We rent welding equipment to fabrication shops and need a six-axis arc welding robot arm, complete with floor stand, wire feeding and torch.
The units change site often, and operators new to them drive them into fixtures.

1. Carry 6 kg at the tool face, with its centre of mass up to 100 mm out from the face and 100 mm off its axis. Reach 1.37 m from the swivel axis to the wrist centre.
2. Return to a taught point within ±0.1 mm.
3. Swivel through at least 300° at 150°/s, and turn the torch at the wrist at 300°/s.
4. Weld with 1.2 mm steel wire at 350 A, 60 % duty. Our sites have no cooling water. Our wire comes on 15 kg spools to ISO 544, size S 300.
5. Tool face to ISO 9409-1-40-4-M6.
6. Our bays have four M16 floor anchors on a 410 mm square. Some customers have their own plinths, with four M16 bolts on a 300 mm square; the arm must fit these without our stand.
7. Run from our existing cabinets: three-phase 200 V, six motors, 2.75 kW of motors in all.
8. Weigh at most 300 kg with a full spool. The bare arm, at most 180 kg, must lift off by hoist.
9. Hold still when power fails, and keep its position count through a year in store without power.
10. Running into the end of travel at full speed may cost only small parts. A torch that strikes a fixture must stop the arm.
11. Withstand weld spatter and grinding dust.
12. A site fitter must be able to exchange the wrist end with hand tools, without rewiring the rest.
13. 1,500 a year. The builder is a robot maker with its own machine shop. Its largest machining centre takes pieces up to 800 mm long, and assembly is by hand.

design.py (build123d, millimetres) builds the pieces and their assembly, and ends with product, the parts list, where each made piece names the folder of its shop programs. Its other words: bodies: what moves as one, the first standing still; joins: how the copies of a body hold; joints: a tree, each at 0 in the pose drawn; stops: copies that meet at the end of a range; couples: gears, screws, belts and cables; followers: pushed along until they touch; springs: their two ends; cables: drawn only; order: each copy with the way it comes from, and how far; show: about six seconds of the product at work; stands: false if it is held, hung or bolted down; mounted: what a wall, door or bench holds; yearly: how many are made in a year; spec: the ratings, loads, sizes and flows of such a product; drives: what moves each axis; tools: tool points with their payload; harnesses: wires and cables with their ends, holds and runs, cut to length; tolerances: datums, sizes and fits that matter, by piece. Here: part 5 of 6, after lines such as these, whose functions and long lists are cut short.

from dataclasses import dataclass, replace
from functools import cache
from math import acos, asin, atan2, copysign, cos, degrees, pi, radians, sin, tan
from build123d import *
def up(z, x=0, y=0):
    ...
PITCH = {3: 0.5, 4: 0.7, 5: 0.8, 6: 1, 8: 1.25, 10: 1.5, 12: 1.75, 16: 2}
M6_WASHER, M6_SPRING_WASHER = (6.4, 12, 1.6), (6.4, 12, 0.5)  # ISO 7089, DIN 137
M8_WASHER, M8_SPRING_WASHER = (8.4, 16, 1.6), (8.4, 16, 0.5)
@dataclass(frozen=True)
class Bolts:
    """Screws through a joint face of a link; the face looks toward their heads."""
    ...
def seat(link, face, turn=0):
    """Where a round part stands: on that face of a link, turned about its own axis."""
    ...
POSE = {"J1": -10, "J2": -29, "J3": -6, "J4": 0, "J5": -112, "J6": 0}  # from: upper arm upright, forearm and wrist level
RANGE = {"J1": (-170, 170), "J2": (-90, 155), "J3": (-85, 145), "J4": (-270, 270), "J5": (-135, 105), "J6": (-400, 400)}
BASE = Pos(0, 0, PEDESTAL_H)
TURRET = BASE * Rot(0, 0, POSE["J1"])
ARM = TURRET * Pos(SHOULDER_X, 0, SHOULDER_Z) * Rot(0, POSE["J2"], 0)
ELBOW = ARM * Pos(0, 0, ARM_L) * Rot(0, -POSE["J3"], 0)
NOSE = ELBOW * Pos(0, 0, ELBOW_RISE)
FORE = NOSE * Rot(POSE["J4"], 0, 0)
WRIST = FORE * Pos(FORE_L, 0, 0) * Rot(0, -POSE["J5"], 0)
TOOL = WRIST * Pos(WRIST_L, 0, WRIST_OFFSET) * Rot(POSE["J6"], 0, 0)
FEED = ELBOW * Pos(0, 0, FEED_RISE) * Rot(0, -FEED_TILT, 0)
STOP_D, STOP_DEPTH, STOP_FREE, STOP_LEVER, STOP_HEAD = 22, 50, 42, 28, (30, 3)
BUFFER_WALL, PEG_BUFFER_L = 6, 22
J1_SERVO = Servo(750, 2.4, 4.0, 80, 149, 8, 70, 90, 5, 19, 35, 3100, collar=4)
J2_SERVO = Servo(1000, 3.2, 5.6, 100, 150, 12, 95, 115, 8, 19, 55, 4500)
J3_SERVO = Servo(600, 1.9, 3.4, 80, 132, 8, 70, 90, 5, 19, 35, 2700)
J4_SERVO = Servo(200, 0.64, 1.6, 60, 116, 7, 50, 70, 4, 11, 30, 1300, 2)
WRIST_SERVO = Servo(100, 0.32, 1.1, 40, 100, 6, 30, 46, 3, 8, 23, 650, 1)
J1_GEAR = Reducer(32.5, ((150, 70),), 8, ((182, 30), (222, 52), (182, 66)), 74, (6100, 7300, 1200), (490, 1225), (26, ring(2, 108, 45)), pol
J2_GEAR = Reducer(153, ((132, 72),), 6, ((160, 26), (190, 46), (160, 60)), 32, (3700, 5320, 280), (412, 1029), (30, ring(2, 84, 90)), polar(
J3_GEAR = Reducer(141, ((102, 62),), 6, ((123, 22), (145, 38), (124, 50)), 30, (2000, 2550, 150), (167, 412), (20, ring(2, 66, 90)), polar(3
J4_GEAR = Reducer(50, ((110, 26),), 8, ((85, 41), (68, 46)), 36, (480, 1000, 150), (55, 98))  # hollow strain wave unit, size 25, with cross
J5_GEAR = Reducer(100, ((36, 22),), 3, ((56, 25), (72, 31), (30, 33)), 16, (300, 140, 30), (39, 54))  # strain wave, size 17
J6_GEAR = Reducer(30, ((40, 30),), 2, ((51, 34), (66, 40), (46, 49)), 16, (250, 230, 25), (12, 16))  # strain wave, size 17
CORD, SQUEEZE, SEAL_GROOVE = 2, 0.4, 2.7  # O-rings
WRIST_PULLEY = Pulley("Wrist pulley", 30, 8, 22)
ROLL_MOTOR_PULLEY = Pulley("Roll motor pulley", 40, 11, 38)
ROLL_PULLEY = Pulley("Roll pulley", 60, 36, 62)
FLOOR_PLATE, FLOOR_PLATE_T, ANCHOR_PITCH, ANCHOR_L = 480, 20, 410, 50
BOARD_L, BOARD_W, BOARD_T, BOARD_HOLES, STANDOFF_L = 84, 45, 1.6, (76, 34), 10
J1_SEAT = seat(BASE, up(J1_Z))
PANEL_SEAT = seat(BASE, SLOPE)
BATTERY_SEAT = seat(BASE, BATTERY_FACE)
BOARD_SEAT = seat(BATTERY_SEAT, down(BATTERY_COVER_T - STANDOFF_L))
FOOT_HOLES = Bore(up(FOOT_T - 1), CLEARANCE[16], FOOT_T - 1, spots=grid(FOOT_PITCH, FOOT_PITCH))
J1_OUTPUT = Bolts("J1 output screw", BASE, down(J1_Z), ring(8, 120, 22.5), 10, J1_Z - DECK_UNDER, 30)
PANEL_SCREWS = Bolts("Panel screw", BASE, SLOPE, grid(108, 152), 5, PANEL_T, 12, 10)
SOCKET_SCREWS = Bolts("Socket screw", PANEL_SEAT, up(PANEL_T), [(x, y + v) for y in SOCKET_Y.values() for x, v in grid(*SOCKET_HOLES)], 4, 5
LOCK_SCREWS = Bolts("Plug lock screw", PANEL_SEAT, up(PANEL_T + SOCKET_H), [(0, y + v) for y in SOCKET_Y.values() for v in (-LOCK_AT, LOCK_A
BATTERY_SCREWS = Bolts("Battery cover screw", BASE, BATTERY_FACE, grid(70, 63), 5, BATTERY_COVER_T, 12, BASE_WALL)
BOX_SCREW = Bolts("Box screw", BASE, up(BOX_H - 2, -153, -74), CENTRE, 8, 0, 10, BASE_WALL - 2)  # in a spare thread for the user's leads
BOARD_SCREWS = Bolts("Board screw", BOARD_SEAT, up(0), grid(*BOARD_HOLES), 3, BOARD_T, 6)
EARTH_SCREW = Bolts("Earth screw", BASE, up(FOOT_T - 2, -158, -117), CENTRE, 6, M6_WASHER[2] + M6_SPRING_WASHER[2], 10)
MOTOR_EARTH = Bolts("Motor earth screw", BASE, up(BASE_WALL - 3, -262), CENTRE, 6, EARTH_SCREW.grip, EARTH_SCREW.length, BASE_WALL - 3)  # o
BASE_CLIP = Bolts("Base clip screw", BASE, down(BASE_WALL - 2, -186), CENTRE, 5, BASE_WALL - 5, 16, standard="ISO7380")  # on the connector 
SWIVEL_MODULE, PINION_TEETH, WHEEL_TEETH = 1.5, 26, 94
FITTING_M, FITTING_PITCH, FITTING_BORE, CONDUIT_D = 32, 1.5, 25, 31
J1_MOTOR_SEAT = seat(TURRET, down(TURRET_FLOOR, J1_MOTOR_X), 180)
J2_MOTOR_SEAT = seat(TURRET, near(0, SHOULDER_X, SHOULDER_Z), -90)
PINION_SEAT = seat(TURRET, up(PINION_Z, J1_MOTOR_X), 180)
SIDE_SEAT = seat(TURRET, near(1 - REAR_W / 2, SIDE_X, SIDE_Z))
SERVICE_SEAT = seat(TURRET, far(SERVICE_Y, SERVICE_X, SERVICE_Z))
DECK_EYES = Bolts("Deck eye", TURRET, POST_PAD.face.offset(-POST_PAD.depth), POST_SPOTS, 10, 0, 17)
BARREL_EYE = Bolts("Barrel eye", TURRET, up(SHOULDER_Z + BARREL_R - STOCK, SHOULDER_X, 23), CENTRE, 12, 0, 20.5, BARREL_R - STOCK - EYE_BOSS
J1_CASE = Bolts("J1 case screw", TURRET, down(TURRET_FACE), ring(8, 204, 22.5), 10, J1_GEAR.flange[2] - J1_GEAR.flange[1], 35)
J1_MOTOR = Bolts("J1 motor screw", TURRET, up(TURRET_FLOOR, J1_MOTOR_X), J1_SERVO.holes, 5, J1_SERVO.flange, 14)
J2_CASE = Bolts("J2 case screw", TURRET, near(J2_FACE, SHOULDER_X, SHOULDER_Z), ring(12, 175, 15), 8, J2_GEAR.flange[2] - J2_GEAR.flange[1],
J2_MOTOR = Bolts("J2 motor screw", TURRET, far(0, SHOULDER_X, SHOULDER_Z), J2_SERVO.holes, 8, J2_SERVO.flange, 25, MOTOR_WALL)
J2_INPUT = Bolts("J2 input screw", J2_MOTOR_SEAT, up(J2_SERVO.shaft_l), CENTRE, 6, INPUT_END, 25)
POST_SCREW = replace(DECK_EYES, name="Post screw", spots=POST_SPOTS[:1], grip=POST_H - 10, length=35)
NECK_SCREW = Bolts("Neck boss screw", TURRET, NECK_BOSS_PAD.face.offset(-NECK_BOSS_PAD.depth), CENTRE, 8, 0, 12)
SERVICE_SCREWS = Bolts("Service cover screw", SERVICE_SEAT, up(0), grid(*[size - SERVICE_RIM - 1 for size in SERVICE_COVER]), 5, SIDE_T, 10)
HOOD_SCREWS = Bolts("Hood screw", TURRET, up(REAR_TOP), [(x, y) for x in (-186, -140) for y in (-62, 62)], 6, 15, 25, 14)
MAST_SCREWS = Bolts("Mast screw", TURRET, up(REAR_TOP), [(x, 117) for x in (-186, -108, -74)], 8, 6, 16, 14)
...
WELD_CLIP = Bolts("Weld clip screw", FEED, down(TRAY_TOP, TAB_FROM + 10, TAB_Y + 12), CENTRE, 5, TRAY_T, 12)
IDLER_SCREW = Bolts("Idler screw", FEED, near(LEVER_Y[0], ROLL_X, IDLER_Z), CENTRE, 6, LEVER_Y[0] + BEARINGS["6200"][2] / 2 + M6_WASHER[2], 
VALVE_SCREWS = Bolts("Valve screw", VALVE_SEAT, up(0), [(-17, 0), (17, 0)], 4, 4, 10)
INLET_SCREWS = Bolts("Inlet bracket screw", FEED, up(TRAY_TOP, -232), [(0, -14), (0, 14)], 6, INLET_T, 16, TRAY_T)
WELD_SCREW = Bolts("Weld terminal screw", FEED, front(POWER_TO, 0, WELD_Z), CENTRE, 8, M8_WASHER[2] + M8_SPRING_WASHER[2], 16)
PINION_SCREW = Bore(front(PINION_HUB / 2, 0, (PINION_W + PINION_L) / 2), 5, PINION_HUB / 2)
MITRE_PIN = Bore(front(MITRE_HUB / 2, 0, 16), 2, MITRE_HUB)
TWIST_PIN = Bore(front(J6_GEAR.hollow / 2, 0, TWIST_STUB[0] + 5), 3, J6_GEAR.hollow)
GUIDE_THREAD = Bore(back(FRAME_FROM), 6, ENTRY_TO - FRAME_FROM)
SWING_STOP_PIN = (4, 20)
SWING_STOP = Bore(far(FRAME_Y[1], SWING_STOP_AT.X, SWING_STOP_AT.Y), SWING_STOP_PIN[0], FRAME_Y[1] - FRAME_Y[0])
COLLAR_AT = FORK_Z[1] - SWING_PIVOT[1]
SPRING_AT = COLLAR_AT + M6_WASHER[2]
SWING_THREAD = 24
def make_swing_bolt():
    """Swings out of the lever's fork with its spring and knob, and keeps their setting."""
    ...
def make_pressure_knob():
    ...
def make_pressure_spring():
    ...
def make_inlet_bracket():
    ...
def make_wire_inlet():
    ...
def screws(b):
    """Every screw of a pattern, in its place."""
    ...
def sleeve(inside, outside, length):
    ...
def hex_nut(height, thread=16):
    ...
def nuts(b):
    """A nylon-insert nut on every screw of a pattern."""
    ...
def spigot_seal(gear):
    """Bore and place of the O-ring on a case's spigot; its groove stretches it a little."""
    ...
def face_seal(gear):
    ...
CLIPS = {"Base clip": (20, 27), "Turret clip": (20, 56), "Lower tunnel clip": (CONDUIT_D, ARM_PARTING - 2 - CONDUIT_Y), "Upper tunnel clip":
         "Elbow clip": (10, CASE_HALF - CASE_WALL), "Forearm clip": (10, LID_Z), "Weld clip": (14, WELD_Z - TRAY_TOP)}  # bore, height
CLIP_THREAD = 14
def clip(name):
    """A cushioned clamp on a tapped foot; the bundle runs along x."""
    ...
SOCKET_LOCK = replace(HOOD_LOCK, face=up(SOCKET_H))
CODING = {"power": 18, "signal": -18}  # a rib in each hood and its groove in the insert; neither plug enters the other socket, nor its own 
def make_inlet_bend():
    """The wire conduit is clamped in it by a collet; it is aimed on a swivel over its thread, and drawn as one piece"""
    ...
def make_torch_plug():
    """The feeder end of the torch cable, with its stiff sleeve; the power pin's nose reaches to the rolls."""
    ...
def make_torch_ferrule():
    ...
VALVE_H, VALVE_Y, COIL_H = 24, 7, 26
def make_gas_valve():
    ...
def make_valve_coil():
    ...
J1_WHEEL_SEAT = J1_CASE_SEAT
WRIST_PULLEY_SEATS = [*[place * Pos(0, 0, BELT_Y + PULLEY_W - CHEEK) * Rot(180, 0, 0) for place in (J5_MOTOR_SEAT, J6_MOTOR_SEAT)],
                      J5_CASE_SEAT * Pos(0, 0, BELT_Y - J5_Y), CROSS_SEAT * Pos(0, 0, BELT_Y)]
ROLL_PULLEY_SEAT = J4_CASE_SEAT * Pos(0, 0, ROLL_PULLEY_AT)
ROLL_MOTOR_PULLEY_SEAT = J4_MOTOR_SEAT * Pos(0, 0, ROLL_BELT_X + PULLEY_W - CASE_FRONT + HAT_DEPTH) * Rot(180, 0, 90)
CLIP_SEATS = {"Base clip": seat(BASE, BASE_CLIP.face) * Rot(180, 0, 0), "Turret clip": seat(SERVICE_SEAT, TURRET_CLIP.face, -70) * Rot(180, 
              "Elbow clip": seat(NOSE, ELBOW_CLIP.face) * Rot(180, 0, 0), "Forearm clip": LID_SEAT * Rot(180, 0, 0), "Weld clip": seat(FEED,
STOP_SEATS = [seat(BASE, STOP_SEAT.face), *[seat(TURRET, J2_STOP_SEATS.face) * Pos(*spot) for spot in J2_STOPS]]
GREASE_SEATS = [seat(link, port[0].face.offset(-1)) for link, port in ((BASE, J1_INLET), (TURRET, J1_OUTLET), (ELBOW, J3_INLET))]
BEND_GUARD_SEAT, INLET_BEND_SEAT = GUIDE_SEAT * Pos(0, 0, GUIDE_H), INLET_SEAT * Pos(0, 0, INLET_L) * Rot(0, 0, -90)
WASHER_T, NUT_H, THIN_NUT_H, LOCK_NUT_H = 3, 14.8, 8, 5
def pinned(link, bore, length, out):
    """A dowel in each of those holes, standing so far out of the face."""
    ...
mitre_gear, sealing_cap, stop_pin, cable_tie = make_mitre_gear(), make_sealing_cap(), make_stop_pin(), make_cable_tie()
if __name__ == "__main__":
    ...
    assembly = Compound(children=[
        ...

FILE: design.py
        SWING_SEAT * make_swing_bolt(),  # Swing bolt-1
        SWING_SEAT * Pos(0, 0, COLLAR_AT) * sleeve(*M6_WASHER),  # Pressure collar-1
        SWING_SEAT * Pos(0, 0, SPRING_AT) * make_pressure_spring(),  # Pressure spring-1
        SWING_SEAT * Pos(0, 0, SPRING_AT + SPRING[4]) * make_pressure_knob(),  # Pressure knob-1
        *pinned(FEED, SWING_STOP, SWING_STOP_PIN[1], -2),  # Swing stop
        VALVE_SEAT * make_gas_valve(),  # Gas valve-1
        VALVE_SEAT * Pos(0, VALVE_Y, 0) * make_valve_coil(),  # Valve coil-1
        PLUG_SEAT * make_torch_plug(),  # Torch plug-1

        PLUG_TAIL * make_torch_ferrule(),  # Torch ferrule-1
        *[PLUG_TAIL * Pos(0, 0, z) * cable_tie for z in PLUG_TIES],  # Cable tie
        seat(FEED, WELD_SCREW.face) * sleeve(*M8_WASHER),  # Weld terminal washer-1
        seat(FEED, WELD_SCREW.face.offset(M8_WASHER[2])) * sleeve(*M8_SPRING_WASHER),  # Weld spring washer-1
        CLIP_SEATS["Weld clip"] * clip("Weld clip"),  # Weld clip-1
        FEED * make_inlet_bracket(),  # Inlet bracket-1
        INLET_SEAT * make_wire_inlet(),  # Wire inlet-1
        INLET_BEND_SEAT * make_inlet_bend(),  # Inlet bend-1
        INLET_SEAT * Pos(0, 0, -INLET_T - THIN_NUT_H) * hex_nut(THIN_NUT_H),  # Guide nut-2
        *screws(SADDLE_SCREWS),  # Saddle screw
        *screws(NEAR_TRAY),  # Near tray screw
        *nuts(NEAR_TRAY),  # Near tray nut
        *screws(FAR_TRAY),  # Far tray screw
        *nuts(FAR_TRAY),  # Far tray nut
        *screws(SHIELD_SCREWS),  # Shield screw
        *nuts(SHIELD_SCREWS),  # Shield nut
        *screws(FRAME_SCREWS),  # Frame screw
        *screws(FEED_MOTOR),  # Feed motor screw
        *screws(PIVOT_SCREWS),  # Pivot screw
        *screws(ROLL_SCREWS),  # Feed roll screw
        *screws(POWER_SCREWS),  # Power block screw
        *screws(PIN_SCREW),  # Power pin screw
        *screws(CLEAR_SCREWS),  # Roll cover screw
        *screws(WELD_CLIP),  # Weld clip screw
        *screws(IDLER_SCREW),  # Idler screw
        *screws(VALVE_SCREWS),  # Valve screw
        *screws(INLET_SCREWS),  # Inlet bracket screw
        *nuts(INLET_SCREWS),  # Inlet bracket nut
        *screws(WELD_SCREW),  # Weld terminal screw
    ])


# ---------------------------------------------------------------- The product
X, Y, Z = (1, 0, 0), (0, 1, 0), (0, 0, 1)
BACK, NEAR, DOWN = (-1, 0, 0), (0, -1, 0), (0, 0, -1)
WHITE, DARK, BLACK, ZINC, STEEL, ALUMINIUM = "#d8d7d0 paint", "#34373e paint", "black plastic", "zinc steel", "steel", "aluminium"


def at(link, *point):
    return [round(v, 3) for v in (link * Pos(*point)).position]


def way(link, direction):
    return [round(v, 6) for v in ((link * Pos(*direction)).position - link.position).normalized()]


def copies(*items):
    """Names of copies: a piece's only copy, a numbered copy, (piece, count), or all screws of a pattern."""
    names = []
    for item in items:
        if isinstance(item, str):
            names.append(item if item[0] == "@" or item.rpartition("-")[2].isdigit() else item + "-1")
        else:
            name, count = (item.name, len(item.spots)) if isinstance(item, Bolts) else item
            names += [f"{name}-{k + 1}" for k in range(count)]
    return names


def thread(d, start, end, pitch=None, male=False, place=Pos()):
    return {"male": male, "d": d, "pitch": pitch or PITCH[d], "from": at(place, 0, 0, start), "to": at(place, 0, 0, end)}


def tapped(b):
    return [thread(b.m, 0, -b.thread_depth, place=b.face.location * Pos(*spot)) for spot in b.spots]


def made(name, material, finish, **more):
    return {name: {"folder": name.lower().replace(" ", "_"), "material": material, "finish": finish, **more}}


def bought(name, what, finish=None, material=None, grams=None, **more):
    given = {"finish": finish, "material": material, "grams": grams}
    return {name: {"bought": what, **{k: v for k, v in given.items() if v}, **more}}


def servo_pieces(axis, s):
    option = "shaft oil seal, " if s.keyed else ""  # the three large motors' shafts stand in grease
    what = f"AC servo motor {s.watts} W 200 V {s.amps} A with {option}24 V brake and 17-bit absolute encoder"
    shaft_end = {"threads": tapped(replace(J2_INPUT, face=up(s.shaft_l)))} if s.keyed else {}
    return (bought(f"{axis} stator", what, "black paint", STEEL, round(0.52 * s.grams)) | bought(f"{axis} rotor", what, STEEL, STEEL, round(0.2 * s.grams), **shaft_end)
            | bought(f"{axis} brake", what, "black paint", STEEL, round(0.22 * s.grams)) | bought(f"{axis} encoder", what, BLACK, "PBT-GF30", round(0.06 * s.grams)))


def gear_pieces(axis, gear, kind, driven, case_threads, output_threads):
    what = f"{kind} reducer {gear.ratio}:1, {max(gear.flange[0], gear.output[0][0])} mm"
    return (bought(f"{axis} reducer case", what, STEEL, STEEL, gear.grams[0], threads=case_threads) | bought(f"{axis} reducer output", what, STEEL, STEEL, gear.grams[1], threads=output_threads)
            | bought(f"{axis} {driven}", what, "blackened steel", STEEL, gear.grams[2]))


def bearing_pieces(name, number):
    return bought(f"{name} outer ring", f"BEARING {number}") | bought(f"{name} inner ring", f"BEARING {number}")


# Screws are of class 12.9. Those on the moving links get thread locker, except at the side covers and the roll cover, whose plastic it would crack: there they have a nylon patch.
# Plugs and screws that enter a grease room, the wrist cone and the three large motors' flanges get a liquid gasket
SCREWS = [b for b in list(globals().values()) if isinstance(b, Bolts) and not any(b is other for other in (BRAKE_STUD, PIVOT_SCREWS, DECK_EYES, BARREL_EYE))]
NUTS = {b.name: (b.name.replace("screw", "nut"), len(b.spots)) for b in (J4_MOTOR, NEAR_TRAY, FAR_TRAY, SHIELD_SCREWS, INLET_SCREWS)}
BRIGHT = (J2_CASE, J3_CASE, LOW_BLOCK, HIGH_BLOCK, HOOD_SCREWS, POST_SCREW, SIDE_SCREWS, PANEL_SCREWS, SOCKET_SCREWS, LOCK_SCREWS, NEAR_COVER, FAR_COVER, LID_SCREWS, EARTH_SCREW, MOTOR_EARTH,
          NECK_SCREW, SERVICE_SCREWS, BATTERY_SCREWS, BOX_SCREW)
# The foundry treats the A356 castings to T6 before they are cut
S235, DC01, A356, AL6061, C45, GEAR_STEEL, BRASS = "mild steel S235", "steel DC01", "aluminium A356", "aluminium 6061-T6", "steel C45", "case-hardening steel 16MnCr5", "brass C360"
SWAN_NECK = "insulated, keyed swan neck 350 A, 24 degrees, with union nut"
PIECES = {}
for entry in (
    *[made(name, S235, "#1d1e20 paint") for name in ("Floor plate", "Column", "Top plate", "Gusset")],
    made("Base", "cast iron", DARK), made("Turret", "ductile iron", DARK), made("Motor hood", A356, DARK),
    *[made(name, A356, WHITE) for name in ("Upper arm", "Elbow housing", "Elbow nose", "Forearm", "Wrist body")],
    made("Side cover", "PC-ABS", "#d8d7d0 plastic"), made("Wrist cone", AL6061, WHITE), made("Torch holder", A356, "#a9a8a2 paint"),
    *[made(name, S235, DARK) for name in ("Connector panel", "Battery cover", "Side plate", "Service cover", "Reel mast")],
    *[made(name, DC01, WHITE) for name in ("Rear cover", "Forearm lid", "Motor lid", "Feeder shield")],
    *[made(name, S235, "#cfcbbd paint") for name in ("Feeder saddle", "Feeder tray", "Inlet bracket", "Reel guard")],
    *[made(name, S235, ZINC) for name in ("Loom bracket", "Motor plate", "Brake disc")], made("Roll motor bracket", DC01, ZINC),
    made("Rating plate", "aluminium 5052-H32", "#8d9094 paint"), made("Number plate", "aluminium 5052-H32", "#3a2426 paint"),
    made("Centre tube", S235, STEEL), made("Transport post", "free-cutting steel 11SMnPb30", ZINC), made("Stop block", C45, ZINC), made("Stop pin", "structural steel S355", "blackened steel"),
    *[made(name, GEAR_STEEL, STEEL) for name in ("Swivel pinion", "Lay shaft", "Twist shaft", "Feed roll")],
    *[made(name, C45, STEEL) for name in ("Cross shaft", "Trunnion", "Tool flange")],
    *[made(name, AL6061, ALUMINIUM) for name in ("Bearing cap", "Sensor adapter", "Reel spindle")],
    made("Guard tube", "acetal (POM)", "white plastic"), made("Idler bush", "free-cutting steel 11SMnPb30", STEEL),
    *[made(name, "acetal (POM)", finish, threads=[thread(16, -18, 0, male=True), thread(CONDUIT_THREAD[0], length, length - CONDUIT_THREAD[1] - 1)])
      for name, finish, length in (("Conduit post", "#55585c plastic", GUIDE_H), ("Wire inlet", "#dcd6c4 plastic", INLET_L))],
    made("Pressure knob", "acetal (POM)", BLACK, threads=[thread(6, 0, KNOB_H)]), *[made(name, "spring steel", STEEL) for name in ("Pressure spring", "Brake spring")],
    made("Swing bolt", "free-cutting steel 11SMnPb30", ZINC, threads=[thread(6, SWING_END - SWING_THREAD, SWING_END, male=True)]),
    *[made(name, "phenolic laminate", "#3b3430 plastic") for name in ("Feeder frame", "Pressure lever", "Roll carrier")],
    made("Power block", BRASS, "brass"), made("Roll cover", "PC", "clear"),
    made("Gas diffuser", BRASS, "brass", threads=[thread(NECK_SOCKET[0], -DIFFUSER_STEM, 0, 1, True), thread(6, DIFFUSER_END, DIFFUSER_END - 9)]),
    made("Wire guide", BRASS, "brass", threads=[thread(6, -GUIDE_THREAD.depth, 0, male=True)]), made("Contact tip", "copper", "copper", threads=[thread(6, -8, 0, male=True)]),
    made("Gas nozzle", "copper", "nickel", threads=[thread(NOZZLE_M, NOZZLE_FROM, INSULATOR_L, 1)]),
    made("Battery board", "FR4", "green"),

    servo_pieces("J1", J1_SERVO), servo_pieces("J2", J2_SERVO), servo_pieces("J3", J3_SERVO), servo_pieces("J4", J4_SERVO), servo_pieces("Wrist", WRIST_SERVO),
    gear_pieces("J1", J1_GEAR, "hollow cycloidal", "centre gear", [], tapped(J1_OUTPUT.on(J1_SEAT))),
    gear_pieces("J2", J2_GEAR, "cycloidal", "input gear", [], tapped(J2_OUTPUT.on(J2_SEAT))),
    gear_pieces("J3", J3_GEAR, "cycloidal", "input gear", [], tapped(J3_OUTPUT.on(J3_SEAT))),
    gear_pieces("J4", J4_GEAR, "hollow strain wave", "wave generator", tapped(J4_CASE.on(J4_CASE_SEAT)), tapped(GUARD_TUBE_SCREWS)),
    gear_pieces("J5", J5_GEAR, "strain wave", "wave generator", [], tapped(J5_OUTPUT.on(J5_SEAT))),
    gear_pieces("J6", J6_GEAR, "strain wave", "wave generator", [], tapped(J6_OUTPUT.on(J6_SEAT))),
    *[bought(f"{axis} {place} O-ring", f"ORING {seal(gear)[0]:g}x{CORD}") for axis, gear in (("J1", J1_GEAR), ("J2", J2_GEAR), ("J3", J3_GEAR)) for place, seal in (("output", face_seal), ("case", spigot_seal))],
    *[bought(f"{name} O-ring", f"ORING {d - 2 * CORD}x{CORD}") for name, d in (("Trunnion", MITRE_ROOM.d), ("J6 case", J6_GEAR.spigot[0]), ("Neck", NECK_D))],
    bought("J1 lip seal", "radial shaft seal 60x72x7 NBR", "black rubber", "rubber NBR", 25), bought("J6 lip seal", "radial shaft seal 32x52x7 NBR", "black rubber", "rubber NBR", 12),
    bought("Cross shaft seal", "radial shaft seal 8x14x4 FKM", "black rubber", "rubber FKM", 1), bought("Sealing cap", "end cap 28x4 NBR", "#c9c8c2 plastic", "rubber NBR", 4),
    bought("Grease nipple", "grease nipple DIN 71412 A, M6", ZINC, STEEL, 3, threads=[thread(6, -5.5, 0, male=True)]),
    bought("Wheel outer ring", "ball bearing 6814, 70x90x10", STEEL, STEEL, 90), bought("Wheel inner ring", "ball bearing 6814, 70x90x10", STEEL, STEEL, 45),
    bearing_pieces("Trunnion", "6805"), bearing_pieces("Shaft", "688"), bearing_pieces("Lay", "6900"), bearing_pieces("Idler", "6200"),
    bought("Mitre gear", "hardened mitre gear, module 1, 20 teeth, bore 6, with pin hole", "blackened steel", STEEL, 20),
    *[bought(size.name, f"flanged timing pulley HTD 3M-9, {size.teeth} teeth, clamp hub, bore {size.bore}", ALUMINIUM, ALUMINIUM, size.grams, threads=tapped(size.screw()))
      | bought(size.screw().name, "ISO4762 M3x10", "blackened steel") for size in (WRIST_PULLEY, ROLL_PULLEY, ROLL_MOTOR_PULLEY)],
    *[bought(name, f"timing belt HTD {length}-3M-9", "black rubber", "rubber CR", 8) for name, length in (("Roll belt", 273), ("Bend belt", 375), ("Twist belt", 291))],
    *[bought(name, f"urethane sleeve 90 A, {bore}x{bore + 2 * BUFFER_WALL}x{length}", "black rubber", "polyurethane rubber", grams)
      for name, bore, length, grams in (("Stop buffer", STOP_D, STOP_FREE, 27), ("Peg buffer", PEG_D, PEG_BUFFER_L, 19))],

    *[bought(f"{use.title()} socket", f"heavy-duty bulkhead socket size 10 B, 42 pins and earth, coded for {use}", "#8e9094 paint", ALUMINIUM, 190, threads=tapped(SOCKET_LOCK)) for use in CODING],
    bought("Power plug", "heavy-duty hood size 10 B, high, side entry, coded for power", "#b4b5b2 paint", ALUMINIUM, 280),
    bought("Signal plug", "heavy-duty hood size 10 B, side entry, coded for signal", "#4a4b4e paint", ALUMINIUM, 220),
    bought("Feeder socket", "M23 panel socket, 12 pins", "nickel", "zinc", 45, threads=[thread(20, -12, 0, 1.5, True), thread(23, 3, 12, 1, True)]),
    bought("Socket nut", "lock nut M20x1.5", "nickel", "brass", 8, threads=[thread(20, 0, LOCK_NUT_H, 1.5)]), bought("Feeder plug", "M23 angled plug, 12 pins", "#77797c paint", "zinc", 130, threads=[thread(23, 4, 13, 1)]),
    bought("Sensor socket", "M12 panel socket, 4 pins", "nickel", "brass", 15, threads=[thread(16, -9, 0, 1.5, True), thread(12, 3, 12, 1, True)]),
    bought("Sensor plug", "M12 angled plug, 4 pins", BLACK, "PA6", 20, threads=[thread(12, 4, 13, 1)]),
    *[bought(name, f"cushioned cable clamp {bore:g} on a tapped foot", BLACK, "PA6-GF30", 14, threads=[thread(5, 0, CLIP_THREAD)]) for name, (bore, _) in CLIPS.items()],
    bought("Conduit gland", "straight conduit fitting NW 23, M32", BLACK, "PA6", 30, threads=[thread(FITTING_M, -12, 0, FITTING_PITCH, True)]),
    bought("Conduit elbow", "45 degree conduit fitting NW 17, M32", "#707478 plastic", "PA6", 70, threads=[thread(FITTING_M, -12, 0, FITTING_PITCH, True)]),
    bought("Cable tie", "cable tie 200x5", "#dcd6c4 plastic", "PA6", 1), bought("Wire eyelet", "ceramic wire eyelet 6x12", "white plastic", "ceramic", 3),
    bought("Lead bush", "split push-in cable bush 22, for cables of 8 and 5.5", "black rubber", "rubber NBR", 4), bought("Tube bush", "push-in cable bush 54x48", "black rubber", "rubber NBR", 8),
    bought("Grommet", "split slide-in grommet 22, for cables of 8 and 5.5", "black rubber", "rubber NBR", 3),

    bought("Wire reel", "spool of 1.2 mm welding wire, 15 kg", "#b9b9b4 plastic", "PS", 15000, prop=True),
    bought("Reel hub", "spool hub for ISO 544 spools, with drive pin and hand nut", BLACK, "PA6-GF30", 200, threads=[thread(HUB_D, HUB_END - 24, HUB_END, 3, True)]),
    bought("Hub nut", "spool hub for ISO 544 spools, with drive pin and hand nut", BLACK, "PA6-GF30", 45, threads=[thread(HUB_D, 0, HUB_NUT_H, 3)]),
    bought("Brake lining", "friction washer 100x60x2", "#5a4a3a plastic", "phenolic laminate", 15), bought("Wire liner", "PTFE tube 4x2", "white plastic", "PTFE", 7),
    *[bought(name, f"wire conduit fitting M12 with collet, {kind}", finish, "PA6", 40, threads=[thread(CONDUIT_THREAD[0], -CONDUIT_THREAD[1], 0, male=True)])
      for name, kind, finish in (("Bend guard", "with bend guard", BLACK), ("Inlet bend", f"bent {INLET_BEND} degrees", "#dcd6c4 plastic"))],
    bought("Collision sensor", "torch collision sensor, 24 V opening contact", ALUMINIUM, ALUMINIUM, 650, threads=tapped(replace(HOLDER_SCREWS.on(SENSOR_SEAT), through=7.5))),
    bought("Torch body", "robot torch body 350 A, air-cooled", BLACK, "phenolic laminate", 520, threads=[thread(BODY_THREAD, CLAMP_TO + 6, BODY_END, 1.5, True)]),
    bought("Torch neck", SWAN_NECK, "copper", "copper", 130, threads=[thread(NECK_SOCKET[0], 0, -NECK_SOCKET[1], 1, place=TORCH_SEAT.inverse() * NECK_END)]),
    bought("Neck jacket", SWAN_NECK, "#2e2a26 paint", STEEL, 35), bought("Neck collar", SWAN_NECK, "nickel", STEEL, 40),
    bought("Neck nut", SWAN_NECK, BLACK, "brass", 90, threads=[thread(BODY_THREAD, CLAMP_TO + 1, BODY_END + 2, 1.5)]),
    bought("Nozzle insulator", "nozzle insulator 350 A, glass-silicone, M18x1", "#6b5a40 plastic", "glass-silicone laminate", 10, threads=[thread(NOZZLE_M, NOZZLE_FROM, INSULATOR_L, 1, True)]),
    bought("Torch plug", "torch cable 350 A, 1.2 m: feeder end", BLACK, "brass", 650), bought("Torch ferrule", "torch cable 350 A, 1.2 m: feeder end", "stainless steel", STEEL, 80),
    bought("Feed motor", "worm gear motor 24 V 70 W with encoder", "black paint", STEEL, 1500, threads=tapped(FEED_MOTOR.on(ROLL_SEAT))),
    bought("Feed shaft", "worm gear motor 24 V 70 W with encoder", STEEL, STEEL, 36),
    bought("Gas valve", "solenoid gas valve 24 V 4 W", ALUMINIUM, ALUMINIUM, 50), bought("Valve coil", "solenoid gas valve 24 V 4 W", BLACK, "PA6-GF30", 50),

    *[bought(b.name, f"{b.standard} M{b.m}x{b.length}", ZINC if b.name in [bright.name for bright in BRIGHT] or b.standard == "ISO7380" else "blackened steel") for b in SCREWS],
    *[bought(NUTS[b.name][0], f"ISO10511 M{b.m}") for b in SCREWS if b.name in NUTS],
    bought("Output dowel", "diamond locating pin 8x20, hardened and ground, shank p6, head g6", STEEL, STEEL, 6),
    bought("Pivot screw", "shoulder screw ISO 7379, 8x16 with M6", "blackened steel", STEEL, 14, threads=[thread(6, -PIVOT_SCREWS.length, -PIVOT_SCREWS.grip, male=True)]),
    *[bought(name, f"coiled spring pin ISO 8748, {size}", "blackened steel", "spring steel", grams) for name, size, grams in (("Mitre pin", "2x14", 0.3), ("Twist pin", "3x14", 0.6), ("Carrier pin", "4x30", 2.2))],
    *[bought(name, what) for name, what in (
        ("Pinion set screw", "ISO4026 M5x5"), ("Grease plug", "ISO4026 M10x10"), ("J2 output washer", "ISO7089 M12"), ("J3 output washer", "ISO7089 M10"),
        ("Brake stud", f"ROD M8x{BRAKE_STUD_L}"), ("Brake washer", "ISO7089 M8"), ("Brake nut", "ISO10511 M8"), ("Pressure collar", "ISO7089 M6"), ("Weld spring washer", "DIN137 M8"),
        ("Anchor stud", f"ROD M16x{ANCHOR_L}"), ("Anchor washer", "ISO7089 M16"), ("Anchor nut", "ISO4032 M16"), ("Foot bolt", "ISO4017 M16x60"), ("Foot washer", "ISO7089 M16"),
        ("Foot nut", "ISO4032 M16"), ("Guide nut", "ISO4035 M16"), ("Earth washer", "ISO7089 M6"), ("Earth spring washer", "DIN137 M6"), ("Idler washer", "ISO7089 M6"),
        ("Weld terminal washer", "ISO7089 M8"), ("Standoff", f"STANDOFF M3x{STANDOFF_L}"),
        ("Nose dowel", "ISO2338 4x12"), ("Flange dowel", "ISO2338 6x12"), ("Foot dowel", "ISO2338 12x24"), ("Tool dowel", "ISO2338 4x10"),
        ("Torch dowel", "ISO2338 4x10"), ("Swing stop", "ISO2338 4x20"))],
):
    PIECES |= entry


def motor(axis, k=1):
    return [f"{axis} {part}-{k}" for part in ("stator", "brake", "encoder")]


NECK_PARTS = ("Torch neck", "Neck jacket", "Neck nut", "Neck collar")
BODIES = {
    "base": copies("Base"),
    "turret": copies("Turret", "J1 reducer case", "J1 case O-ring-1", "J1 lip seal", "Wheel outer ring", *motor("J1"), J1_CASE, J1_MOTOR, "Motor hood", "Side plate", "Feeder socket", "Socket nut",
                     "Feeder plug", "Transport post", "Conduit gland", "Service cover", "Turret clip", "Stop pin-2", "Stop pin-3", "Stop buffer-2", "Stop buffer-3", "Grease plug-2", HOOD_SCREWS,
                     SIDE_SCREWS, POST_SCREW, SERVICE_SCREWS, TURRET_CLIP, NECK_SCREW, J2_GREASE, "Reel mast", "Reel spindle", "Brake disc", "Brake lining", "Brake stud", ("Brake washer", 2),
                     "Brake spring", "Brake nut", "Reel guard", "Wire eyelet", "Lead bush", "Conduit post", "Bend guard", "Guide nut-1", MAST_SCREWS, SPINDLE_SCREWS, GUARD_SCREWS,
                     "J2 reducer case", "J2 case O-ring-1", *motor("J2"), J2_CASE, J2_MOTOR),
    "upper arm": copies("Upper arm", "J2 reducer output", "J2 output O-ring-1", "J3 reducer output", "J3 output O-ring-1", ("Loom bracket", 2), "Lower tunnel clip", "Upper tunnel clip", J2_OUTPUT, J3_OUTPUT,
                        ("J2 output washer", 6), ("J3 output washer", 6), "Output dowel-2", "Output dowel-3", ("Peg buffer", 2), SHOULDER_PLUGS, ELBOW_PLUGS, LOW_HUB_SCREW, TOP_HUB_SCREW, TUNNEL_SCREWS, LOOM_SCREWS),
    "elbow": copies("Elbow housing", "J3 reducer case", "J3 case O-ring-1", *motor("J3"), J3_CASE, J3_MOTOR, "Elbow nose", "Rear cover", "Grommet", ("Stop block", 2), "Conduit elbow", "Sensor socket",
                    "Sensor plug", "Elbow clip", "Grease plug-3", ("Nose dowel", 2), NOSE_SCREWS, REAR_SCREWS, LOW_BLOCK, HIGH_BLOCK, CASE_SCREW, ELBOW_CLIP, "J4 reducer case", "Roll motor bracket", *motor("J4"),
                    "Roll belt", J4_CASE, J4_MOTOR, HAT_SCREWS, "Feeder saddle", "Feeder tray", "Feeder shield", "Feeder frame", "Power block", "Roll cover", "Feed motor", "Swing stop", "Gas valve",
                    "Valve coil", "Torch plug", "Torch ferrule", ("Cable tie", len(PLUG_TIES)), "Weld terminal washer", "Weld spring washer", "Weld clip", "Inlet bracket", "Wire inlet", "Inlet bend",
                    "Guide nut-2", "Wire liner", "Wire guide", SADDLE_SCREWS, NEAR_TRAY, FAR_TRAY, SHIELD_SCREWS, FRAME_SCREWS, FEED_MOTOR, PIVOT_SCREWS, POWER_SCREWS, PIN_SCREW, CLEAR_SCREWS,
                    VALVE_SCREWS, INLET_SCREWS, WELD_SCREW, WELD_CLIP, *NUTS.values()),
    "forearm": copies("Forearm", "J4 reducer output", "Guard tube", J4_OUTPUT, GUARD_TUBE_SCREWS, ("Side cover", 2), "Forearm lid", "Motor lid", "Forearm clip", ("Motor plate", 2), *motor("Wrist"),
                      *motor("Wrist", 2), "Bend belt", "Twist belt", "J5 reducer case", "Bearing cap", "Trunnion outer ring", J5_CASE, CAP_SCREWS, J5_PLATE, J6_PLATE, J5_MOTOR, J6_MOTOR, NEAR_COVER,
                      FAR_COVER, LID_SCREWS, ROOF_SCREWS, FORE_CLIP),
    "wrist": copies("Wrist body", "J5 reducer output", "Trunnion", "Trunnion inner ring", "Trunnion O-ring-1", "Cross shaft seal", ("Shaft outer ring", 3), ("Lay outer ring", 2), ("Sealing cap", 2),
                    "J6 reducer case", "J6 case O-ring-1", "Wrist cone", "J6 lip seal", "Grease nipple", J5_OUTPUT, TRUNNION_SCREWS, J6_CASE, CONE_SCREWS, WRIST_PLUG),
    "tool": copies("Tool flange", "J6 reducer output", J6_OUTPUT, "Flange dowel", "Sensor adapter", "Collision sensor", "Torch holder", ("Tool dowel", 2), "Torch dowel", "Torch body", *NECK_PARTS,
                   "Neck O-ring-1", "Gas diffuser", "Nozzle insulator", "Contact tip", "Gas nozzle", ADAPTER_SCREWS, SENSOR_SCREWS, HOLDER_SCREWS, CLAMP_SCREW),
    "J1 wheel": copies("J1 centre gear", "Wheel inner ring"),
    "J1 motor": copies("J1 rotor", "Swivel pinion", "Pinion set screw"),
    "J2 motor": copies("J2 rotor", "J2 input gear", J2_INPUT),
    "J3 motor": copies("J3 rotor", "J3 input gear", J3_INPUT),
    "J4 input": copies("J4 wave generator", "Roll pulley", "Roll pulley screw"),
    "J4 motor": copies("J4 rotor", "Roll motor pulley", "Roll motor pulley screw"),
    "J5 input": copies("J5 wave generator", "Wrist pulley-3", "Wrist pulley screw-3"),
    "J5 motor": copies("Wrist rotor-1", "Wrist pulley-1", "Wrist pulley screw-1"),
    "J6 input": copies("Twist shaft", "J6 wave generator", "Twist pin", "Shaft inner ring-3"),
    "lay shaft": copies("Lay shaft", "Mitre gear-2", "Mitre pin-2", ("Lay inner ring", 2)),
    "cross shaft": copies("Cross shaft", "Mitre gear-1", "Mitre pin-1", ("Shaft inner ring", 2), "Wrist pulley-4", "Wrist pulley screw-4"),

    "J6 motor": copies("Wrist rotor-2", "Wrist pulley-2", "Wrist pulley screw-2"),
    "feed roll": copies("Feed shaft", "Roll carrier", "Carrier pin", "Feed roll", ROLL_SCREWS),
    "lever": copies("Pressure lever", "Idler bush", "Idler inner ring", "Idler washer", IDLER_SCREW),
    "idler": copies("Idler outer ring"),
    "swing": copies("Swing bolt", "Pressure spring", "Pressure knob"),
    "collar": copies("Pressure collar"),
    "reel": copies("Wire reel", "Reel hub", "Hub nut"),
}


def hinge(name, on, moves, link, axis=Z, **more):
    travel = {"range": [limit - POSE[name] for limit in RANGE[name]]} if name in RANGE else {}
    return {"name": name, "type": "hinge", "on": on, "moves": moves, "at": at(link, 0, 0, 0), "axis": way(link, axis), **travel, **more}


def rotor(name, on, link, axis=Z):
    return hinge(name, on, name, link, axis)


JOINTS = [
    hinge("J1", "base", "turret", J1_SEAT), hinge("J2", "turret", "upper arm", ARM, Y), hinge("J3", "upper arm", "elbow", ELBOW, NEAR),
    hinge("J4", "elbow", "forearm", FORE, X), hinge("J5", "forearm", "wrist", WRIST, NEAR), hinge("J6", "wrist", "tool", TOOL, X),
    rotor("J1 wheel", "turret", J1_WHEEL_SEAT), rotor("J1 motor", "turret", PINION_SEAT), rotor("J2 motor", "turret", J2_MOTOR_SEAT), rotor("J3 motor", "elbow", J3_MOTOR_SEAT),
    rotor("J4 input", "elbow", J4_CASE_SEAT, DOWN), rotor("J4 motor", "elbow", J4_MOTOR_SEAT), rotor("J5 input", "forearm", J5_CASE_SEAT), rotor("J5 motor", "forearm", J5_MOTOR_SEAT),
    rotor("J6 input", "wrist", TWIST_SEAT), rotor("lay shaft", "wrist", LAY_SEAT), rotor("cross shaft", "wrist", CROSS_SEAT), rotor("J6 motor", "forearm", J6_MOTOR_SEAT),
    hinge("feed", "elbow", "feed roll", ROLL_SEAT), rotor("idler", "lever", IDLER_SEAT),
    hinge("swing", "elbow", "swing", SWING_SEAT, Y, range=[0, SWING_OPEN], holds_by=copies("Pressure collar", "Pressure lever")),
    {"name": "collar", "type": "slide", "on": "swing", "moves": "collar", "at": at(SWING_SEAT, 0, 0, COLLAR_AT), "axis": way(SWING_SEAT, Z), "range": [-COLLAR_DROP, 1]},
    hinge("lever", "elbow", "lever", FEED * Pos(LEVER_PIVOT[0], 0, LEVER_PIVOT[1]), NEAR, range=[0, LEVER_OPEN], after={"swing": SWING_OPEN}),
    hinge("reel", "turret", "reel", SPINDLE_SEAT, holds_by=copies("Brake lining", "Reel hub")),  # the wire turns it
]


def couple(follows, drive, follower, driver, **how):
    return {"follows": follows, "drive": drive, "between": copies(follower, driver), **how}


COUPLES = [
    couple("J1 wheel", "J1", "J1 centre gear", "J1 reducer output", ratio=-J1_GEAR.ratio, unit=True),
    couple("J1 motor", "J1 wheel", "Swivel pinion", "J1 centre gear", ratio=-WHEEL_TEETH / PINION_TEETH),
    couple("J2 motor", "J2", "J2 input gear", "J2 reducer output", ratio=-J2_GEAR.ratio, unit=True),
    couple("J3 motor", "J3", "J3 input gear", "J3 reducer output", ratio=-J3_GEAR.ratio, unit=True),
    couple("J4 input", "J4", "J4 wave generator", "J4 reducer output", ratio=-J4_GEAR.ratio, unit=True),
    couple("J4 motor", "J4 input", "Roll motor pulley", "Roll pulley", belt="Roll belt-1"),
    couple("J5 input", "J5", "J5 wave generator", "J5 reducer output", ratio=J5_GEAR.ratio, unit=True),
    couple("J5 motor", "J5 input", "Wrist pulley-1", "Wrist pulley-3", belt="Bend belt-1"),
    couple("J6 input", "J6", "J6 wave generator", "J6 reducer output", ratio=-J6_GEAR.ratio, unit=True),
    couple("lay shaft", "J6 input", "Lay shaft", "Twist shaft", ratio=-TWIST_TEETH / LAY_TEETH),
    # Bending the wrist also rolls these gears, and turns the flange one degree in 53; the controller takes that out
    couple("cross shaft", "lay shaft", "Mitre gear-1", "Mitre gear-2", ratio=-1),
    couple("J6 motor", "cross shaft", "Wrist pulley-2", "Wrist pulley-4", belt="Twist belt-1"),
    couple("idler", "feed", "Idler outer ring", "Feed roll", friction=True),  # through the wire, which stands 0.2 out of the groove
]


def drive(joint, axis, k, s, stage, gear, speed, **more):
    """Torques are the motor's through its first stage and the reducer at 85 %, or the reducer's own limits."""
    torque = round(0.85 * s.torque * stage * gear.ratio)
    return {"joint": joint, "by": [f"{axis} stator-{k}", f"{axis} rotor-{k}"], "rated": min(torque, gear.torque[0]), "peak": min(3 * torque, gear.torque[1]), "speed": speed, "brake": True, **more}


DRIVES = [
    drive("J1", "J1", 1, J1_SERVO, WHEEL_TEETH / PINION_TEETH, J1_GEAR, 170), drive("J2", "J2", 1, J2_SERVO, 1, J2_GEAR, 190),
    drive("J3", "J3", 1, J3_SERVO, 1, J3_GEAR, 190), drive("J4", "J4", 1, J4_SERVO, ROLL_PULLEY.teeth / ROLL_MOTOR_PULLEY.teeth, J4_GEAR, 370),
    drive("J5", "Wrist", 1, WRIST_SERVO, 1, J5_GEAR, 375), drive("J6", "Wrist", 2, WRIST_SERVO, TWIST_TEETH / LAY_TEETH, J6_GEAR, 600, **{"with": "J5"}),
    {"joint": "feed", "by": copies("Feed motor", "Feed shaft"), "rated": 3, "peak": 6, "speed": 1000, "brake": False},
]

# The standoffs are self-clinching and the round dowels m6. Bearings are pressed on by their inner rings; their outer rings slide in, and those that locate get retaining compound
JOINS = [[*copies(a, b), how] for a, b, how in (
    ("Column", "Floor plate", "weld"), ("Column", "Top plate", "weld"), *[(g, host, "weld") for g in copies(("Gusset", 4)) for host in ("Column", "Top plate")],  # MAG fillets
    ("Centre tube", "Base", "press"), ("Rating plate", "Base", "glue"), ("Number plate", "Base", "glue"), *[(s, "Battery cover", "press") for s in copies(("Standoff", 4))],
    ("J1 lip seal", "Turret", "press"), ("J6 lip seal", "Wrist cone", "press"), ("Cross shaft seal", "Trunnion", "press"), *[(c, "Wrist body", "press") for c in copies(("Sealing cap", 2))],
    *[(d, "Elbow housing", "press") for d in copies(("Nose dowel", 2))], *[(d, "Top plate", "press") for d in copies(("Foot dowel", 2))], ("Flange dowel", "Tool flange", "press"),
    *[(d, host, "press") for d, host in zip(copies(("Output dowel", 3), ("Stop pin", 3)), ("Base", "Upper arm", "Upper arm", "Base", "Turret", "Turret"))],
    ("Tool dowel-1", "Sensor adapter", "press"), ("Tool dowel-2", "Torch holder", "press"), ("Torch dowel", "Torch holder", "press"), ("Swing stop", "Feeder frame", "press"),
    *[(b, "Upper arm", "press") for b in copies(("Peg buffer", 2))],
    ("Mitre pin-1", "Cross shaft", "press"), ("Mitre pin-2", "Lay shaft", "press"), ("Twist pin", "Twist shaft", "press"), ("Carrier pin", "Feed shaft", "press"),
    ("Mitre pin-1", "Mitre gear-1", "press"), ("Mitre pin-2", "Mitre gear-2", "press"), ("Twist pin", "J6 wave generator", "press"), ("Carrier pin", "Roll carrier", "press"),
    ("Wheel outer ring", "Turret", "glue"), ("Wheel inner ring", "J1 centre gear", "press"),
    ("Trunnion inner ring", "Trunnion", "press"), *[(r, "Trunnion", "glue") for r in copies(("Shaft outer ring", 2))], *[(r, "Cross shaft", "press") for r in copies(("Shaft inner ring", 2))],
    ("Shaft inner ring-3", "Twist shaft", "press"), *[(r, "Wrist body", "glue") for r in copies(("Lay outer ring", 2))],
    *[(r, "Lay shaft", "press") for r in copies(("Lay inner ring", 2))], ("Idler inner ring", "Idler bush", "press"),
    *[(shaft, wheel, "clamp") for shaft, wheel in zip(("Wrist rotor-1", "Wrist rotor-2", "J5 wave generator", "Cross shaft", "J4 wave generator", "J4 rotor"),
                                                      copies(("Wrist pulley", 4), "Roll pulley", "Roll motor pulley"))],
    ("Torch body", "Torch holder", "clamp"), ("Torch plug", "Power block", "clamp"), *[(t, "Torch plug", "clamp") for t in copies(("Cable tie", len(PLUG_TIES)))],
    ("Nozzle insulator", "Gas diffuser", "press"), ("Wire eyelet", "Reel guard", "glue"), ("Lead bush", "Turret", "press"), ("Brake lining", "Brake disc", "glue"),
    *[(b, "Centre tube", "press") for b in copies(("Tube bush", 2))], ("Neck collar", "Neck jacket", "crimp"),
)]


# ---------------------------------------------------------------- Order of assembly
def first(*items):
    return {"put": copies(*items)}


def put(items, link, direction, travel):
    return {"put": copies(*items) if isinstance(items, list) else copies(items), "from": way(link, direction), "travel": travel}


def led(item, link, *moves):
    """Put in by several straight moves, given from its place outward."""
    return {"put": copies(item), "path": [[round(a - b, 3) for a, b in zip(at(link, *move), link.position)] for move in moves]}


def fasten(*patterns):
    return [put(b, b.link * b.face.location, Z, b.length + 5) for b in patterns]


def bolt(b, *way_in):
    """Screws, then their nuts, which come in by those moves."""
    return [*fasten(b), led(NUTS[b.name], b.link, tuple(b.face.z_dir * -b.length), *way_in)]


def tighten(item, place, hole):
    return put(item, place * hole.face.location, Z, 20)


def laid(item, how="wound"):
    return {"put": copies(item), "in_place": how}


def group(name, *work):
    return {"group": name, "steps": list(work)}


def servo(axis, k=1):
    return [*motor(axis, k), f"{axis} rotor-{k}"]


def reducer(axis, driven):
    return [f"{axis} reducer case", f"{axis} reducer output", f"{axis} {driven}"]


def sealed_reducer(axis, driven, place, *more):
    return group(f"{axis} gear", first(*reducer(axis, driven)), laid(f"{axis} case O-ring-1", "opened"), put(f"{axis} output O-ring-1", place, DOWN, 10), *more)


def rings(name, k=1):
    return [f"{name} outer ring-{k}", f"{name} inner ring-{k}"]


def clamp_hub(size, place, k=1):
    fixing = size.screw(place)
    return put(f"{fixing.name}-{k}", place * fixing.face.location, Z, fixing.length + 5)


def wrist_pulley_steps(k, direction):
    place = WRIST_PULLEY_SEATS[k - 1]
    return [put(f"Wrist pulley-{k}", place, direction, 25), clamp_hub(WRIST_PULLEY, place, k)]


def stop_pin_steps(k):
    place = STOP_SEATS[k - 1]
    return [group(f"stop {k}", first(f"Stop pin-{k}"), put(f"Stop buffer-{k}", place, DOWN, STOP_DEPTH + STOP_FREE + 5)), put(f"@stop {k}", place, Z, STOP_DEPTH + 20)]


def wrist_drive(k, place, fixing):
    return group(f"wrist drive {k}", first(*servo("Wrist", k)), put(f"Motor plate-{k}", place, Z, 30), *fasten(fixing), *wrist_pulley_steps(k, DOWN))


UNDER_TRAY = (TRAY_FROM - TRAY_TO, 0, 0)
ORDER = [
    first("Floor plate"), put("Column", BASE, Z, 30), put("Top plate", BASE, Z, 30), *[put(f"Gusset-{k + 1}", Rot(0, 0, 90 * k), X, 80) for k in range(4)],
    put(("Anchor stud", 4), BASE, Z, 60), put(("Anchor washer", 4), BASE, Z, 40), put(("Anchor nut", 4), BASE, Z, 40), put(("Foot dowel", 2), BASE, Z, 30),

    sealed_reducer("J1", "centre gear", J1_SEAT, put(rings("Wheel"), TURRET, Z, 20)),
    group("base", first("Base"), led("Base clip", BASE, (0, 0, 1), (-60, 0, 0), (-100, 0, 100)), *fasten(BASE_CLIP), *stop_pin_steps(1), put(["Rating plate", "Number plate"], BASE, NEAR, 20),
          put("Output dowel-1", BASE, Z, 120), put("Grease plug-1", GREASE_SEATS[0], Z, 20),
          put(("Earth washer", 2), BASE, Z, 130), put(("Earth spring washer", 2), BASE, Z, 130), *fasten(EARTH_SCREW, BOX_SCREW), put(MOTOR_EARTH, BASE, Z, 130)),
    group("tube", first("Centre tube"), put("Tube bush-1", BASE, DOWN, 20), put("Tube bush-2", BASE, Z, 20)),
    group("swivel", first("Turret"), put("J1 lip seal", TURRET, DOWN, 70), put("Grease plug-2", GREASE_SEATS[1], Z, 20), *stop_pin_steps(2), *stop_pin_steps(3),
          put("@J1 gear", TURRET, DOWN, 60), *fasten(J1_CASE), put("@base", BASE, DOWN, 120), *fasten(J1_OUTPUT), put("@tube", BASE, DOWN, 200)),
    put("@swivel", BASE, Z, 40),
    *[led(f"{name}-{k + 1}", BASE, (0, 0, rise), (0, y, 0)) for name, rise in (("Foot washer", 5), ("Foot bolt", 65), ("Foot nut", -25)) for k, (_, y) in enumerate(FOOT_HOLES.spots)],
    group("J1 drive", first(*servo("J1")), put("Swivel pinion", PINION_SEAT, DOWN, 40), tighten("Pinion set screw", PINION_SEAT, PINION_SCREW)),
    put("@J1 drive", TURRET, Z, 120), *fasten(J1_MOTOR),
    sealed_reducer("J2", "input gear", J2_SEAT), put("@J2 gear", TURRET, NEAR, 60), *fasten(J2_CASE), put(servo("J2"), TURRET, Y, 120), *fasten(J2_MOTOR, J2_GREASE), put(J2_INPUT, TURRET, NEAR, 60),
    put("Conduit gland", TURRET, NEAR, 30), put("Transport post", TURRET, Z, 40), *fasten(POST_SCREW, NECK_SCREW),

    group("arm", first("Upper arm"), led("Lower tunnel clip", ARM, (0, -1, 0), (4, 0, -135), (0, -90, 0)), led("Upper tunnel clip", ARM, (0, -1, 0), (20, 0, 125), (0, -90, 0)), *fasten(TUNNEL_SCREWS),
          put(("Loom bracket", 2), ARM, Y, 100), *fasten(LOOM_SCREWS, SHOULDER_PLUGS, ELBOW_PLUGS, LOW_HUB_SCREW, TOP_HUB_SCREW), put(["Output dowel-2", "Output dowel-3", ("Peg buffer", 2)], ARM, Y, 30)),
    put("@arm", ARM, NEAR, 60), put(("J2 output washer", 6), ARM, NEAR, 80), *fasten(J2_OUTPUT),
    sealed_reducer("J3", "input gear", J3_SEAT),
    group("elbow", first("Elbow housing"), put("@J3 gear", ELBOW, NEAR, 70), *fasten(J3_CASE), put(servo("J3"), ELBOW, Y, 120), *fasten(J3_MOTOR), put(J3_INPUT, ELBOW, NEAR, 60), put(("Stop block", 2), ELBOW, NEAR, 30),
          *fasten(LOW_BLOCK, HIGH_BLOCK, CASE_SCREW), put(["Conduit elbow", "Sensor socket"], ELBOW, NEAR, 30), put("Elbow clip", ELBOW, BACK, 70), *fasten(ELBOW_CLIP), put(("Nose dowel", 2), ELBOW, X, 20),
          put("Grease plug-3", GREASE_SEATS[2], Z, 20)),
    led("@elbow", ELBOW, (0, 10, 0), (0, 200, 0)), put(("J3 output washer", 6), ARM, NEAR, 80), *fasten(J3_OUTPUT),

    group("lay shaft", first("Lay shaft"), put(rings("Lay", 2), LAY_SEAT, DOWN, 30), put(rings("Lay"), LAY_SEAT, DOWN, 30), put("Mitre gear-2", LAY_SEAT, DOWN, 20), tighten("Mitre pin-2", LAY_SEAT, MITRE_PIN)),
    group("twist gear", first(*reducer("J6", "wave generator")), laid("J6 case O-ring-1", "opened"), put("Twist shaft", TWIST_SEAT, DOWN, 40), tighten("Twist pin", TWIST_SEAT, TWIST_PIN),
          put(rings("Shaft", 3), TWIST_SEAT, DOWN, 15)),
    group("cone", first("Wrist cone"), put("J6 lip seal", CONE_SEAT, DOWN, 60)),
    group("wrist", first("Wrist body"), put("@twist gear", WRIST, X, 130), *fasten(J6_CASE), put("@cone", WRIST, X, 50), *fasten(CONE_SCREWS),
          put("Tool flange", WRIST, X, 20), *fasten(J6_OUTPUT, WRIST_PLUG), put("Sealing cap-2", WRIST, NEAR, 10), tighten("Grease nipple", WRIST, WRIST_INLET)),
    group("cross shaft", first("Cross shaft"), put(rings("Shaft"), CROSS_SEAT, Z, 60), put("Mitre gear-1", CROSS_SEAT, DOWN, 20), tighten("Mitre pin-1", CROSS_SEAT, MITRE_PIN)),
    group("trunnion", first("Trunnion"), put("Cross shaft seal", CROSS_SEAT, DOWN, 20), put(rings("Trunnion"), CROSS_SEAT, Z, 15), laid("Trunnion O-ring-1", "opened"),
          put("@cross shaft", CROSS_SEAT, DOWN, 70), put(rings("Shaft", 2), CROSS_SEAT, Z, 40)),
    wrist_drive(1, J5_MOTOR_SEAT, J5_MOTOR), wrist_drive(2, J6_MOTOR_SEAT, J6_MOTOR),
    group("J4 drive", first(*servo("J4")), put("Roll motor bracket", NOSE, X, 50), *bolt(J4_MOTOR), put("Roll motor pulley", NOSE, X, 40),
          clamp_hub(ROLL_MOTOR_PULLEY, ROLL_MOTOR_PULLEY_SEAT)),
    group("J4 gear", first(*reducer("J4", "wave generator")), put("Guard tube", FORE, X, 100), *fasten(GUARD_TUBE_SCREWS)),
    group("lid", first("Forearm lid"), put("Forearm clip", LID_SEAT, DOWN, 20), *fasten(FORE_CLIP)),
    group("forearm", first("Forearm"), put("@wrist", FORE, X, 120), put(reducer("J5", "wave generator"), FORE, Y, 40), *fasten(J5_CASE, J5_OUTPUT),
          put("@lay shaft", WRIST, BACK, 100), put("Sealing cap-1", WRIST, BACK, 20), put("@trunnion", FORE, NEAR, 60), *fasten(TRUNNION_SCREWS), put("Bearing cap", FORE, NEAR, 40), *fasten(CAP_SCREWS),
          *wrist_pulley_steps(3, Z), *wrist_pulley_steps(4, Z), put("@J4 gear", FORE, BACK, 30), *fasten(J4_OUTPUT), put("Elbow nose", NOSE, BACK, 100), *fasten(J4_CASE),
          put("Roll pulley", NOSE, BACK, 40), clamp_hub(ROLL_PULLEY, ROLL_PULLEY_SEAT), put("@J4 drive", NOSE, BACK, 50), *fasten(HAT_SCREWS), laid("Roll belt"),
          put("@wrist drive 1", FORE, Y, 120), *fasten(J5_PLATE), put("@wrist drive 2", FORE, NEAR, 120), *fasten(J6_PLATE), laid("Bend belt"), laid("Twist belt"),
          put("@lid", FORE, Z, 80), *fasten(LID_SCREWS), put("Motor lid", FORE, Z, 20), *fasten(ROOF_SCREWS)),
    put("@forearm", NOSE, X, 180), *[led(f"Nose screw-{k + 1}", NOSE, (60, 0, 0), (0, 3 * y, 0)) for k, (y, _) in enumerate(CORNERS)],
    put("Lead bush", TURRET, Z, 30),
    group("service cover", first("Service cover"), put("Turret clip", SERVICE_SEAT, DOWN, 20), *fasten(TURRET_CLIP)), put("@service cover", SERVICE_SEAT, Z, 80), *fasten(SERVICE_SCREWS),

    group("panel", first("Connector panel"), put(["Power socket", "Signal socket"], PANEL_SEAT, Z, 20), *fasten(SOCKET_SCREWS)), put("@panel", PANEL_SEAT, Z, 50), *fasten(PANEL_SCREWS),
    group("battery", first("Battery cover"), put(("Standoff", 4), BATTERY_SEAT, Z, 20), put("Battery board", BOARD_SEAT, Z, 20), *fasten(BOARD_SCREWS)),
    put("@battery", BATTERY_SEAT, Z, 50), *fasten(BATTERY_SCREWS),
    group("side plate", first("Side plate"), put("Feeder socket", SIDE_SEAT, Z, 25), put("Socket nut", SIDE_SEAT, DOWN, 15)), put("@side plate", SIDE_SEAT, Z, 25), *fasten(SIDE_SCREWS),
    group("rear cover", first("Rear cover"), put("Grommet", NOSE, DOWN, 40)), put("@rear cover", NOSE, BACK, 30), *fasten(REAR_SCREWS),
    put("Side cover-1", FORE, NEAR, 40), *fasten(NEAR_COVER), put("Side cover-2", FORE, Y, 40), *fasten(FAR_COVER), put("Motor hood", TURRET, Z, 100), *fasten(HOOD_SCREWS),

    group("guard", first("Reel guard"), put("Wire eyelet", TURRET, Z, 20)),
    group("mast", first("Reel mast"), put("Brake disc", TURRET, Y, 20), put("Brake lining", TURRET, Y, 20), put("Reel spindle", TURRET, Y, 20), *fasten(SPINDLE_SCREWS),
          put("Brake stud", TURRET, Y, 20), put("Reel hub", TURRET, Y, 130), *[put(name, TURRET, Y, 50) for name in ("Brake washer-1", "Brake spring", "Brake washer-2", "Brake nut")],
          put("Conduit post", TURRET, Z, 30), put("Guide nut-1", TURRET, DOWN, 20), put("Bend guard", TURRET, Z, 20), put("@guard", TURRET, Y, 80), *fasten(GUARD_SCREWS)),
    put("@mast", TURRET, Y, 80), *fasten(MAST_SCREWS), put("Wire reel", TURRET, Y, 130), put("Hub nut", TURRET, Y, 30),
    group("lever", first("Pressure lever"), put("Idler bush", FEED, NEAR, 20), put(rings("Idler"), FEED, NEAR, 20), put("Idler washer", FEED, NEAR, 10), *fasten(IDLER_SCREW)),
    group("swing bolt", first("Swing bolt"), *[put(name, FEED, Z, 50) for name in ("Pressure collar", "Pressure spring", "Pressure knob")]),
    group("feeder", first("Feeder frame"), put("Wire guide", FEED, BACK, 30), put(["Feed motor", "Feed shaft"], FEED, Y, 60), *fasten(FEED_MOTOR),
          put("Roll carrier", FEED, NEAR, 70), put("Carrier pin", FEED, Z, 70), put("Feed roll", FEED, NEAR, 50), *fasten(ROLL_SCREWS), put("Power block", FEED, NEAR, 60), *fasten(POWER_SCREWS),
          put("@lever", FEED, NEAR, 70), put("Pivot screw-1", FEED, NEAR, 32), led("@swing bolt", FEED, (16, 0, 0), (0, -70, 0)), put("Pivot screw-2", FEED, NEAR, 32), put("Swing stop", FEED, NEAR, 30),
          put(["Gas valve", "Valve coil"], FEED, Z, 30), *fasten(VALVE_SCREWS), put("Feeder tray", FEED, DOWN, 30), *fasten(FRAME_SCREWS), put("Weld clip", FEED, Z, 20), *fasten(WELD_CLIP),
          put("Inlet bracket", FEED, Z, 30), *bolt(INLET_SCREWS), put("Wire inlet", FEED, BACK, 30), put("Guide nut-2", FEED, X, 20), put("Wire liner", FEED, BACK, 360), put("Inlet bend", FEED, BACK, 20)),
    put("Feeder saddle", NOSE, Z, 30), *fasten(SADDLE_SCREWS), put("@feeder", FEED, Z, 70), *bolt(NEAR_TRAY, UNDER_TRAY), *bolt(FAR_TRAY, UNDER_TRAY),
    put("Feeder shield", FEED, Z, 180), *bolt(SHIELD_SCREWS, UNDER_TRAY), put("Feeder plug", SIDE_SEAT, Z, 20),
    put("Weld terminal washer", FEED, X, 30), put("Weld spring washer", FEED, X, 30), *fasten(WELD_SCREW),
    put(["Torch plug", "Torch ferrule"], FEED, X, 70), *fasten(PIN_SCREW), laid(("Cable tie", len(PLUG_TIES)), "tied"), put("Roll cover", FEED, NEAR, 120), *fasten(CLEAR_SCREWS),

    put("Flange dowel", TOOL, X, 20), put("Sensor adapter", TOOL, X, 20), *fasten(ADAPTER_SCREWS), put("Tool dowel-1", TOOL, X, 20), put("Collision sensor", TOOL, X, 20), *fasten(SENSOR_SCREWS),
    group("holder", first("Torch holder"), put("Tool dowel-2", TOOL, BACK, 20), put("Torch dowel", TOOL, X, 40)),
    put("@holder", TOOL, X, 20), *fasten(HOLDER_SCREWS), put("Torch body", TOOL, BACK, 80), *fasten(CLAMP_SCREW),
    group("neck", first(*NECK_PARTS), laid("Neck O-ring-1", "opened")), put("@neck", TOOL, X, 40),
    group("diffuser", first("Gas diffuser"), put("Nozzle insulator", NECK_END, DOWN, 50)), put("@diffuser", NECK_END, Z, 20), put("Contact tip", NECK_END, Z, 20), put("Gas nozzle", NECK_END, Z, 80),
    put(["Power plug", "Signal plug"], PANEL_SEAT, Z, 30), *fasten(LOCK_SCREWS), put("Sensor plug", ELBOW, NEAR, 20),
]

# ---------------------------------------------------------------- Wiring
# Supply, from the controller's cabinet through the two plugs at the base; its fuses guard every rail, and its stop circuit cuts the drivers and the brakes' rail.
#   200 V from one driver a motor, power plug: J1 4.0 A, J2 5.6 A, J3 3.4 A, J4 1.6 A, J5 and J6 1.1 A each, three times that at peak.
#   24 V, power plug: six brakes at 0.4 A from the brake outputs, feed motor 4 A from the feed driver, gas valve 0.2 A.
#   5 V, signal plug: six encoders at 0.1 A, each with a screened serial pair; the feed motor's encoder in a screened cable; the collision sensor's contact on a stop input, by a screened pair.
#   Screens: each one's drain wire has a contact of its own in every plug, from the encoder's frame to the signal plug, and is earthed in the cabinet.
#   The screens of the shoulder and elbow motors' leads are clamped in their plugs' shells, on the earthed frames.
#   Earth: every motor's frame to a contact of its own in the power plug; the plug's earth contact to the screw in the connector box; the base to the cabinet by a second lead.
#   3.6 V from the two cells on the battery board: the encoders' turn counters.
#   30 to 350 A at 60 % duty (270 A without end) from the welding source: the welding cable to the feeder's terminal, then the torch cable.
def end(on, by, link, point, out, row=None, **more):
    return {"on": copies(on)[0], "by": by, "at": at(link, *point), "out": way(link, out), **({"row": way(link, row)} if row else {}), **more}


def hold(link, point, along, **how):
    return {**how, "at": at(link, *point), "along": way(link, along)}


def clamp(name, place):
    return hold(place, (0, 0, CLIPS[name][1]), X, by=f"{name}-1")


def contacts(on, link, depth, columns, rows, pitch):
    spots = [((c - (columns - 1) / 2) * pitch, (r - (rows - 1) / 2) * pitch) for r in range(rows) for c in range(columns)]
    return end(on, "solder", link, (0, 0, -depth), DOWN, X, pins={str(k + 1): at(link, x, y, -depth) for k, (x, y) in enumerate(spots)})


def run(*via, **how):
    return {"via": list(via), **how}


# The arm's harness runs from the base to the elbow housing. The forearm's harness and the sheathed leads of the shoulder and elbow motors plug into it, behind the rear cover and the service cover.
# All are finished and tested on the bench: each axis has small housings of its own, which pass the tubes and fittings one after the other.
MOTORS = {"J1": ("J1", 1, J1_SERVO, J1_MOTOR_SEAT, "AWG20", "Mini-Fit 2x3", "Micro-Fit 2x4"), "J2": ("J2", 1, J2_SERVO, J2_MOTOR_SEAT, "AWG16", "M17 6", "M12 8"),
          "J3": ("J3", 1, J3_SERVO, J3_MOTOR_SEAT, "AWG20", "M17 6", "M12 8"), "J4": ("J4", 1, J4_SERVO, J4_MOTOR_SEAT, "AWG22", "Micro-Fit 2x3", "DF11 2x4"),
          "J5": ("Wrist", 1, WRIST_SERVO, J5_MOTOR_SEAT, "AWG24", "Micro-Fit 2x3", "DF11 2x4"), "J6": ("Wrist", 2, WRIST_SERVO, J6_MOTOR_SEAT, "AWG24", "Micro-Fit 2x3", "DF11 2x4")}
WRIST_PAIRS = {"J5m": "Micro-Fit 2x3", "J5e": "DF11 2x4", "J6m": "Micro-Fit 2x3", "J6e": "DF11 2x4"}
